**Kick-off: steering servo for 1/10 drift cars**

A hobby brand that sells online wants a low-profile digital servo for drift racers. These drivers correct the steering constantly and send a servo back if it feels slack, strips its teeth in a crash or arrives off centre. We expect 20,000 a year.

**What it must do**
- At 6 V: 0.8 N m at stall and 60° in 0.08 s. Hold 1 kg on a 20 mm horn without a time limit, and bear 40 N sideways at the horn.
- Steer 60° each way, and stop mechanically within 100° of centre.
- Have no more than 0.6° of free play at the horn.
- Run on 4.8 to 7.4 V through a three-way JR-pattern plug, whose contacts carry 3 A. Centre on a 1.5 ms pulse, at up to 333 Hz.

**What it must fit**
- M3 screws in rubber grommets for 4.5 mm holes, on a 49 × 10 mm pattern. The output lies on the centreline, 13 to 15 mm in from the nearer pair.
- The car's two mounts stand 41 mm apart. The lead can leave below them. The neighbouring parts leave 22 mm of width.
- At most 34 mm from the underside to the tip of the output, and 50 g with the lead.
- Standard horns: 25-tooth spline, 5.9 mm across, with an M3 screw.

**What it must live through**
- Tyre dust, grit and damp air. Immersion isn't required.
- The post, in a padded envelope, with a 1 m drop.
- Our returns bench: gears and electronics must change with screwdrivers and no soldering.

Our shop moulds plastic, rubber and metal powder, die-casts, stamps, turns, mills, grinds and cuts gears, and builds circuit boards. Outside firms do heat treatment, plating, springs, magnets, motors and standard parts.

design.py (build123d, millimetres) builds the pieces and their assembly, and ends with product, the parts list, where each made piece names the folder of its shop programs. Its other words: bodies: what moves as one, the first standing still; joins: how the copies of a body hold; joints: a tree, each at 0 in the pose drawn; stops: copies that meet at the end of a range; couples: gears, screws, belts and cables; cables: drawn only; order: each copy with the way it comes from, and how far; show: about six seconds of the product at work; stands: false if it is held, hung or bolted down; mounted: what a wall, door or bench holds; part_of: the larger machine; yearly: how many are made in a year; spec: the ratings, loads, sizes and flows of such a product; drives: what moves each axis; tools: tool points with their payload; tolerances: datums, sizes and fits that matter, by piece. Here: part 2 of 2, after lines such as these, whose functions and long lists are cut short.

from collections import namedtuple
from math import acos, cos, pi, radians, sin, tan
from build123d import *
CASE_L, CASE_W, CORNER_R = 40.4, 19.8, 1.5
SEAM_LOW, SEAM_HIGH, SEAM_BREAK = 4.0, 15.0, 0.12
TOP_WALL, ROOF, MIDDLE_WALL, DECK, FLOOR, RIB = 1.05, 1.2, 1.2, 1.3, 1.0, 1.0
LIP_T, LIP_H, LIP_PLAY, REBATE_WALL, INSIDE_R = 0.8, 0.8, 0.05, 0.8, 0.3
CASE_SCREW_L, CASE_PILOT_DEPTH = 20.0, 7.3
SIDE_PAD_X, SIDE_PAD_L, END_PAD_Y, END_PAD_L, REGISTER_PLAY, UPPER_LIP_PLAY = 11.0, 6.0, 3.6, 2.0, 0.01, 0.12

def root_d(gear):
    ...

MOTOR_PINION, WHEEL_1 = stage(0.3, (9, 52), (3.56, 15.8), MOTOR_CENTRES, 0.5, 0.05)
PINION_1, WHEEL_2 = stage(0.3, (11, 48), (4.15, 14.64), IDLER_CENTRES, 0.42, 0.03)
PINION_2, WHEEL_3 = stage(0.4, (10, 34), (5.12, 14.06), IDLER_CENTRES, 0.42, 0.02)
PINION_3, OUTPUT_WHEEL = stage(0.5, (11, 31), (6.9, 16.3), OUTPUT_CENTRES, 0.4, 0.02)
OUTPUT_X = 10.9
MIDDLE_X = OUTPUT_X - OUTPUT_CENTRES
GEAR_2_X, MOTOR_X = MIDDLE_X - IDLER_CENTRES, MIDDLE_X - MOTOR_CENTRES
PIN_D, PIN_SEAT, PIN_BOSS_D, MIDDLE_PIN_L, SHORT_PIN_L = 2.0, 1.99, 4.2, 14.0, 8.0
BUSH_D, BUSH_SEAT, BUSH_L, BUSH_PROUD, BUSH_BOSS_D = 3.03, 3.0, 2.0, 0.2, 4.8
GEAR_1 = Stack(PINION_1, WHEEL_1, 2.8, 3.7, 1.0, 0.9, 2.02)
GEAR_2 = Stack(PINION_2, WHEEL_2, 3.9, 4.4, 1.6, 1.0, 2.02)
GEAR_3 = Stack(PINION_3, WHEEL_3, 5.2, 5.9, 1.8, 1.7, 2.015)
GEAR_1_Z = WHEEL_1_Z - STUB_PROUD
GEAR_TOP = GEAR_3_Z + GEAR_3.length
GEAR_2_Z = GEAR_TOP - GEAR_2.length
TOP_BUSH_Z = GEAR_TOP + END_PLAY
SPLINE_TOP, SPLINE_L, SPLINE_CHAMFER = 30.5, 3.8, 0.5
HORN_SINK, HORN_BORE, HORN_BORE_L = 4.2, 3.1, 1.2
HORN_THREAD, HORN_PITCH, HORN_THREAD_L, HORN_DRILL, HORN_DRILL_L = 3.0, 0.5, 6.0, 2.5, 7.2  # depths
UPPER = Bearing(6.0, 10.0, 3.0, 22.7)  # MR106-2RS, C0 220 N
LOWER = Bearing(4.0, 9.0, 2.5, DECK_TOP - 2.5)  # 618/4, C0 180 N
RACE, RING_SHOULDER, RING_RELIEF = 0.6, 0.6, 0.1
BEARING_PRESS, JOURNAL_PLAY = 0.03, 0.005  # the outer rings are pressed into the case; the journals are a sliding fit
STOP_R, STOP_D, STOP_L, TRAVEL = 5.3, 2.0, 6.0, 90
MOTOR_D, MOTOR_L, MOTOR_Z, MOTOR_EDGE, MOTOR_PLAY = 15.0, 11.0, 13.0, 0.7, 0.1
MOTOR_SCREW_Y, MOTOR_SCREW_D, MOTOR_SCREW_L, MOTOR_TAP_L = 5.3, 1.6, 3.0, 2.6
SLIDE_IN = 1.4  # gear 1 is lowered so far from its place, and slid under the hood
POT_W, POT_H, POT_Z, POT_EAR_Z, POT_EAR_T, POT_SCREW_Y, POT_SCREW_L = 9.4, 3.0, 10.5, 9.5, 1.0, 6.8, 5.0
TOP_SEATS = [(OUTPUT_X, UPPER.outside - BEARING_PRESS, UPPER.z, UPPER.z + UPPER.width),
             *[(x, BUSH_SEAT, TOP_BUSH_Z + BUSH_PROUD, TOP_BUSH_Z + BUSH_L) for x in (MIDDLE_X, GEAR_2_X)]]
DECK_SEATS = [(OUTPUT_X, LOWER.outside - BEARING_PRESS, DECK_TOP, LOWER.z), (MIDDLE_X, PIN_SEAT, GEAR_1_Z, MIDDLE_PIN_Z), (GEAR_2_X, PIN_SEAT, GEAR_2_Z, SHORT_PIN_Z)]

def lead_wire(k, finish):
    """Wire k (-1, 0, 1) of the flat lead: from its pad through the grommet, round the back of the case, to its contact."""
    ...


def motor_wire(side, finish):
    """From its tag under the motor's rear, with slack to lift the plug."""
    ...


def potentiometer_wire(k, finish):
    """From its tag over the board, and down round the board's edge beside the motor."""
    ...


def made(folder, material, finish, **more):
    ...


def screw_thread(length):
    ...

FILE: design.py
def hinge(name, x, z, **more):
    return {"name": name, "type": "hinge", "on": "case", "moves": name, "at": [x, 0, z], "axis": [0, 0, 1], **more}


def half_tolerances(seats, *faces):
    """A case half is measured from its seam and its register. faces: points on those that set the end play."""
    register_z = SEAM_HIGH + LIP_H / 2
    return {"datums": [[-SIDE_PAD_X, CASE_W / 2 - TOP_WALL / 2, SEAM_HIGH], [SIDE_PAD_X, CASE_W / 2 - TOP_WALL, register_z], [CASE_L / 2 - TOP_WALL, END_PAD_Y, register_z]],
            "features": [*[{"at": [x, 0, (mouth + floor) / 2], "d": d, "size": "H7" if d == PIN_SEAT else [-0.01, 0.01], "position": 0.025} for x, d, mouth, floor in seats],
                         *[{"at": at, "place": 0.025} for at in faces]]}


def pinion_tolerances(stack):
    end = root_d(stack.pinion) / 2 - 0.1
    return {"datums": [[end, 0, 0]], "features": [{"at": [0, 0, stack.length / 2], "d": stack.bore, "size": [-0.002, 0.015]}, {"at": [end, 0, stack.length], "place": 0.02}]}


def put(copies, way=(0, 0, 1), travel=16):
    return {"put": copies, "from": list(way), "travel": travel}


BELOW = (0, 0, -1)
MOTOR = "coreless DC servo motor 15 x 12, 6 V, 31000 rpm, 5.7 mNm and 3.1 A at stall, for supplies up to 2S, knurled 1.2 shaft, leads with a Pico-EZmate plug"
POT = "hollow-shaft servo potentiometer 9 mm, 5k linear, 220 deg, plastic rotor with a 2 x 4 slot, leads with a Pico-EZmate plug"
UPPER_BEARING, LOWER_BEARING = "sealed ball bearing MR106-2RS, 6 x 10 x 3", "ball bearing 618/4, 4 x 9 x 2.5"
CASE_RESIN, GEAR_STEEL = "PBT-GF30", "case-hardening steel 16MnCr5"  # PBT doesn't swell in damp air, so the seats keep their sizes
JR_PLUG = "JR servo plug, 3-way socket, 2.54 mm pitch, 3 A, gold crimp contacts"

product = {
    "name": "Low-profile digital steering servo for RC drift cars",
    "yearly": 20000,
    "pieces": {
        "Top case": made("top_case", CASE_RESIN, "#232324 plastic"),
        "Middle case": made("middle_case", CASE_RESIN, "#1d1d1e plastic"),
        "Bottom cover": made("bottom_cover", CASE_RESIN, "#1d1d1e plastic"),
        "Label": made("label", "PET", "#2b2c2b plastic"),
        "Output shaft": made("output_shaft", "alloy steel 42CrMo4", "#968d73 olive zinc steel",
                             threads=[{"male": False, "d": HORN_THREAD, "pitch": HORN_PITCH, "from": [0, 0, SPLINE_TOP - HORN_BORE_L], "to": [0, 0, SPLINE_TOP - HORN_THREAD_L]}]),
        "Output gear": made("output_gear", GEAR_STEEL, "steel"),
        "Wheel 1": made("wheel_1", "brass C360", "brass"),
        "Wheel 2": made("wheel_2", GEAR_STEEL, "steel"),
        "Wheel 3": made("wheel_3", GEAR_STEEL, "steel"),
        "Pinion 1": made("pinion_1", GEAR_STEEL, "steel"),
        "Pinion 2": made("pinion_2", GEAR_STEEL, "steel"),
        "Pinion 3": made("pinion_3", GEAR_STEEL, "steel"),
        "Motor pinion": made("motor_pinion", "brass C360", "brass"),
        "Control board": made("control_board", "FR4", "green"),
        "Foam pad": made("foam_pad", "foam", "dark grey foam"),
        "Grommet": made("grommet", "rubber NBR", "black rubber"),
        "Motor can": {"bought": MOTOR, "material": "steel", "finish": "nickel", "grams": 10.9,
                      "threads": [{"male": False, "d": MOTOR_SCREW_D, "pitch": 0.35, "from": [0, side * MOTOR_SCREW_Y, 0], "to": [0, side * MOTOR_SCREW_Y, -MOTOR_TAP_L]} for side in (-1, 1)]},
        "Motor rotor": {"bought": MOTOR, "material": "steel", "finish": "steel", "grams": 0.11},
        "Potentiometer body": {"bought": POT, "material": "PBT", "finish": "black plastic", "grams": 0.8},
        "Potentiometer shaft": {"bought": POT, "material": "acetal (POM)", "finish": "white plastic", "grams": 0.1},
        "Upper bearing inner": {"bought": UPPER_BEARING, "material": "bearing steel", "finish": "steel", "grams": 0.25},
        "Upper bearing outer": {"bought": UPPER_BEARING, "material": "bearing steel", "finish": "steel", "grams": 0.45},
        "Lower bearing inner": {"bought": LOWER_BEARING, "material": "bearing steel", "finish": "steel", "grams": 0.2},
        "Lower bearing outer": {"bought": LOWER_BEARING, "material": "bearing steel", "finish": "steel", "grams": 0.45},
        "Middle pin": {"bought": "hardened dowel pin 2 m6 x 14, steel, ISO 8734", "material": "hardened steel, 60 HRC", "finish": "ground steel", "grams": 0.34},
        "Short pin": {"bought": "hardened dowel pin 2 m6 x 8, steel, ISO 8734", "material": "hardened steel, 60 HRC", "finish": "ground steel", "grams": 0.2},
        "Bush": {"bought": "plain brass bush 2 H7 x 3 x 2", "material": "brass", "finish": "brass", "grams": 0.07},
        "Thrust washer": {"bought": "nylon thrust washer 2.1 x 3 x 0.2", "material": "PA6", "finish": "black plastic", "grams": 0.001},
        "Stop pin": {"bought": "grooved pin 2 x 6, DIN 1473", "material": "steel", "finish": "steel", "grams": 0.15},
        "Motor screw, thread lock": {"bought": "ISO7045 M1.6x3"},
        "Case screw": {"bought": "thread-forming pan head screw for plastics 2 x 20, cross recess", "material": "steel", "finish": "blackened steel", "grams": 0.45, "threads": screw_thread(CASE_SCREW_L)},
        "Potentiometer screw": {"bought": "thread-forming pan head screw for plastics 2 x 5, cross recess", "material": "steel", "finish": "blackened steel", "grams": 0.16, "threads": screw_thread(POT_SCREW_L)},
        "Plug housing": {"bought": JR_PLUG, "material": "PBT", "finish": "#28282a plastic", "grams": 0.25},
        "Plug contact": {"bought": JR_PLUG, "material": "phosphor bronze", "finish": "gold", "grams": 0.08},
    },
    "bodies": {
        "case": ["Middle case-1"],
        "output": ["Output shaft-1", "Output gear-1", "Stop pin-1", "Upper bearing inner-1", "Lower bearing inner-1", "Potentiometer shaft-1"],
        "gear 3": ["Pinion 3-1", "Wheel 3-1"],
        "gear 2": ["Pinion 2-1", "Wheel 2-1"],
        "gear 1": ["Pinion 1-1", "Wheel 1-1", "Thrust washer-1"],  # the washer floats, and lies on pinion 1
        "rotor": ["Motor rotor-1", "Motor pinion-1"],
    },
    "joins": [
        *[[f"Pinion {n}-1", f"Wheel {n}-1", "press"] for n in (1, 2, 3)],
        ["Motor pinion-1", "Motor rotor-1", "press"],
        ["Stop pin-1", "Output gear-1", "press"],
        ["Output gear-1", "Output shaft-1", "press"],
        ["Potentiometer shaft-1", "Output shaft-1", "press"],  # the plastic rotor is spread 0.04 by the tang, so the feedback has no play
        *[[copy, "Middle case-1", "press"] for copy in ("Lower bearing outer-1", "Middle pin-1", "Short pin-1")],
        *[[copy, "Top case-1", "press"] for copy in ("Upper bearing outer-1", "Bush-1", "Bush-2")],
        ["Label-1", "Top case-1", "glue"],
        ["Foam pad-1", "Bottom cover-1", "glue"],
    ],
    "joints": [
        hinge("output", OUTPUT_X, UPPER.z, range=[-TRAVEL, TRAVEL]),  # stop to stop; the usual pulses steer 60 each way
        hinge("gear 3", MIDDLE_X, GEAR_TOP - GEAR_3.length / 2),
        hinge("gear 2", GEAR_2_X, GEAR_TOP - GEAR_2.length / 2),
        hinge("gear 1", MIDDLE_X, GEAR_1_Z + GEAR_1.length / 2),
        hinge("rotor", MOTOR_X, MOTOR_Z),
    ],
    "stops": [{"joint": "output", "at": end, "between": ["Stop pin-1", "Middle case-1"]} for end in (-TRAVEL, TRAVEL)],
    "couples": [
        {"follows": "gear 3", "drive": "output", "ratio": -OUTPUT_WHEEL.teeth / PINION_3.teeth, "between": ["Pinion 3-1", "Output gear-1"]},
        {"follows": "gear 2", "drive": "gear 3", "ratio": -WHEEL_3.teeth / PINION_2.teeth, "between": ["Pinion 2-1", "Wheel 3-1"]},
        {"follows": "gear 1", "drive": "gear 2", "ratio": -WHEEL_2.teeth / PINION_1.teeth, "between": ["Pinion 1-1", "Wheel 2-1"]},
        {"follows": "rotor", "drive": "gear 1", "ratio": -WHEEL_1.teeth / MOTOR_PINION.teeth, "between": ["Motor pinion-1", "Wheel 1-1"]},
    ],
    # The current limit of 2.7 A gives 4.9 mN m from 5.7 V up. 4.9 x 241.6 x 0.8 = 0.95 N m at stall, and 0.83 with old grease (0.7).
    # 31000 rpm / 241.6 = 770 deg/s on 6 V, or 0.078 s for 60 deg
    "drives": [{"joint": "output", "by": ["Motor can-1", "Motor rotor-1"], "rated": 0.2, "peak": 0.8, "speed": 760, "brake": False}],
    "tools": [{"on": "Output shaft-1", "at": [OUTPUT_X, 0, SPLINE_TOP], "payload_kg": 1}],
    # Rails: V+, 4.8 to 7.4 V from the receiver, 2.7 A at most, by the lead to J1; 3.3 V, 10 mA, from the regulator U2.
    # Lead: grey is ground, to J1.1; the middle wire is V+, to J1.2. It is soldered to the loose board
    # Signal: the outer black wire to J1.3, through 1k to the controller U1. There is no stop button: taking V+ away stops the drive.
    # Motor: bridge Q1 to Q4 (12 A upper, 5 A lower MOSFETs) on V+, two wires to a keyed 3 A plug in J2.
    # Stall: U1 reads the bridge's shunt R12 and holds the current to 2.7 A. After 1 s there (the winding rises 40 K) it folds back to 0.75 A: 1.1 W, and 0.23 N m.
    # Potentiometer: 3.3 V, wiper and ground, three wires to a keyed plug in J3. Both sockets face the bottom cover, and are plugged once the board is seated.
    "cables": [
        *[lead_wire(k, finish) for k, finish in zip((-1, 0, 1), ("#a9a596 plastic", "black plastic", "black plastic"))],
        *[motor_wire(side, finish) for side, finish in zip((-1, 1), ("red plastic", "black plastic"))],
        *[potentiometer_wire(k, finish) for k, finish in zip((-1, 0, 1), ("red plastic", "white plastic", "black plastic"))],
    ],
    # Teeth, pins and bores take a synthetic NLGI 1 grease with PTFE (friction 0.08). The case is turned over, onto its spline, for the potentiometer and all after it.
    # The plug is crimped and the grommet threaded on the lead before it is soldered
    "order": [
        {"put": ["Middle case-1"]},
        put(["Lower bearing inner-1", "Lower bearing outer-1"]),
        {"group": "gear 1", "steps": [{"put": ["Wheel 1-1"]}, put(["Pinion 1-1"], travel=4)]},
        {"put": ["@gear 1"], "path": [[SLIDE_IN, 0, 0], [0, 0, 16]]},
        put(["Middle pin-1", "Short pin-1"]),
        {"group": "motor", "steps": [{"put": ["Motor can-1", "Motor rotor-1"]}, put(["Motor pinion-1"], travel=4)]},
        put(["@motor"], BELOW),
        put(["Motor screw, thread lock-1", "Motor screw, thread lock-2"]),
        {"group": "gear 2", "steps": [{"put": ["Wheel 2-1"]}, put(["Pinion 2-1"], travel=4)]},
        put(["@gear 2"]),
        put(["Thrust washer-1"]),
        {"group": "output", "steps": [{"put": ["Output gear-1"]}, put(["Stop pin-1"]), put(["Output shaft-1"])]},
        put(["@output"], travel=18),
        {"group": "gear 3", "steps": [{"put": ["Wheel 3-1"]}, put(["Pinion 3-1"], BELOW, 4)]},
        put(["@gear 3"]),
        {"group": "top", "steps": [{"put": ["Top case-1"]}, put(["Bush-1", "Bush-2"], BELOW), put(["Upper bearing inner-1", "Upper bearing outer-1"], BELOW)]},
        put(["@top"], travel=18),
        put(["Potentiometer body-1", "Potentiometer shaft-1"], BELOW),
        put(["Potentiometer screw-1", "Potentiometer screw-2"], BELOW),
        put(["Control board-1"], BELOW),
        put(["Grommet-1"], BELOW),
        {"group": "cover", "steps": [{"put": ["Bottom cover-1"]}, put(["Foam pad-1"])]},
        put(["@cover"], BELOW),
        put([f"Case screw-{n}" for n in (1, 2, 3, 4)], BELOW, 22),
        put(["Label-1"]),
        put(["Plug housing-1", "Plug contact-1", "Plug contact-2", "Plug contact-3"]),
    ],
    "show": [
        {"move": {"output": 60}, "seconds": 1},
        {"move": {"output": -60}, "seconds": 1.4},
        {"move": {"output": 25}, "seconds": 0.7},
        {"move": {"output": 10}, "seconds": 0.3},
        {"move": {"output": 85}, "seconds": 0.8},
        {"move": {"output": -85}, "seconds": 1.4},
        {"move": {"output": 0}, "seconds": 0.8},
    ],
    "tolerances": {
        "Middle case": half_tolerances(DECK_SEATS, [OUTPUT_X, LOWER.outside / 2 - RING_SHOULDER / 2, LOWER.z], [MIDDLE_X, 1.5, GEAR_1_Z], [GEAR_2_X, 1.5, GEAR_2_Z]),
        "Top case": half_tolerances(TOP_SEATS, [OUTPUT_X, UPPER.outside / 2 - RING_SHOULDER / 2, UPPER.z + UPPER.width], *[[x, 1.3, TOP_BUSH_Z + BUSH_L] for x in (MIDDLE_X, GEAR_2_X)]),
        **{f"Pinion {n}": pinion_tolerances(stack) for n, stack in enumerate((GEAR_1, GEAR_2, GEAR_3), 1)},
        "Output shaft": {"features": [{"at": [(bearing.bore - JOURNAL_PLAY) / 2, 0, bearing.z + bearing.width / 2], "size": "js5"} for bearing in (LOWER, UPPER)]},
    },
    "stands": False,
    "mounted": ["Top case-1"],
    "part_of": "1/10 RC drift car",
    "spec": {
        "grams": 42,
        "volts": 6,
        "loads": [{"joint": "output", "newton_metres": 0.8}, {"on": "Output shaft-1", "newtons": 40, "way": [0, 1, 0], "at": [OUTPUT_X, 0, SPLINE_TOP - 2]}],
    },
}
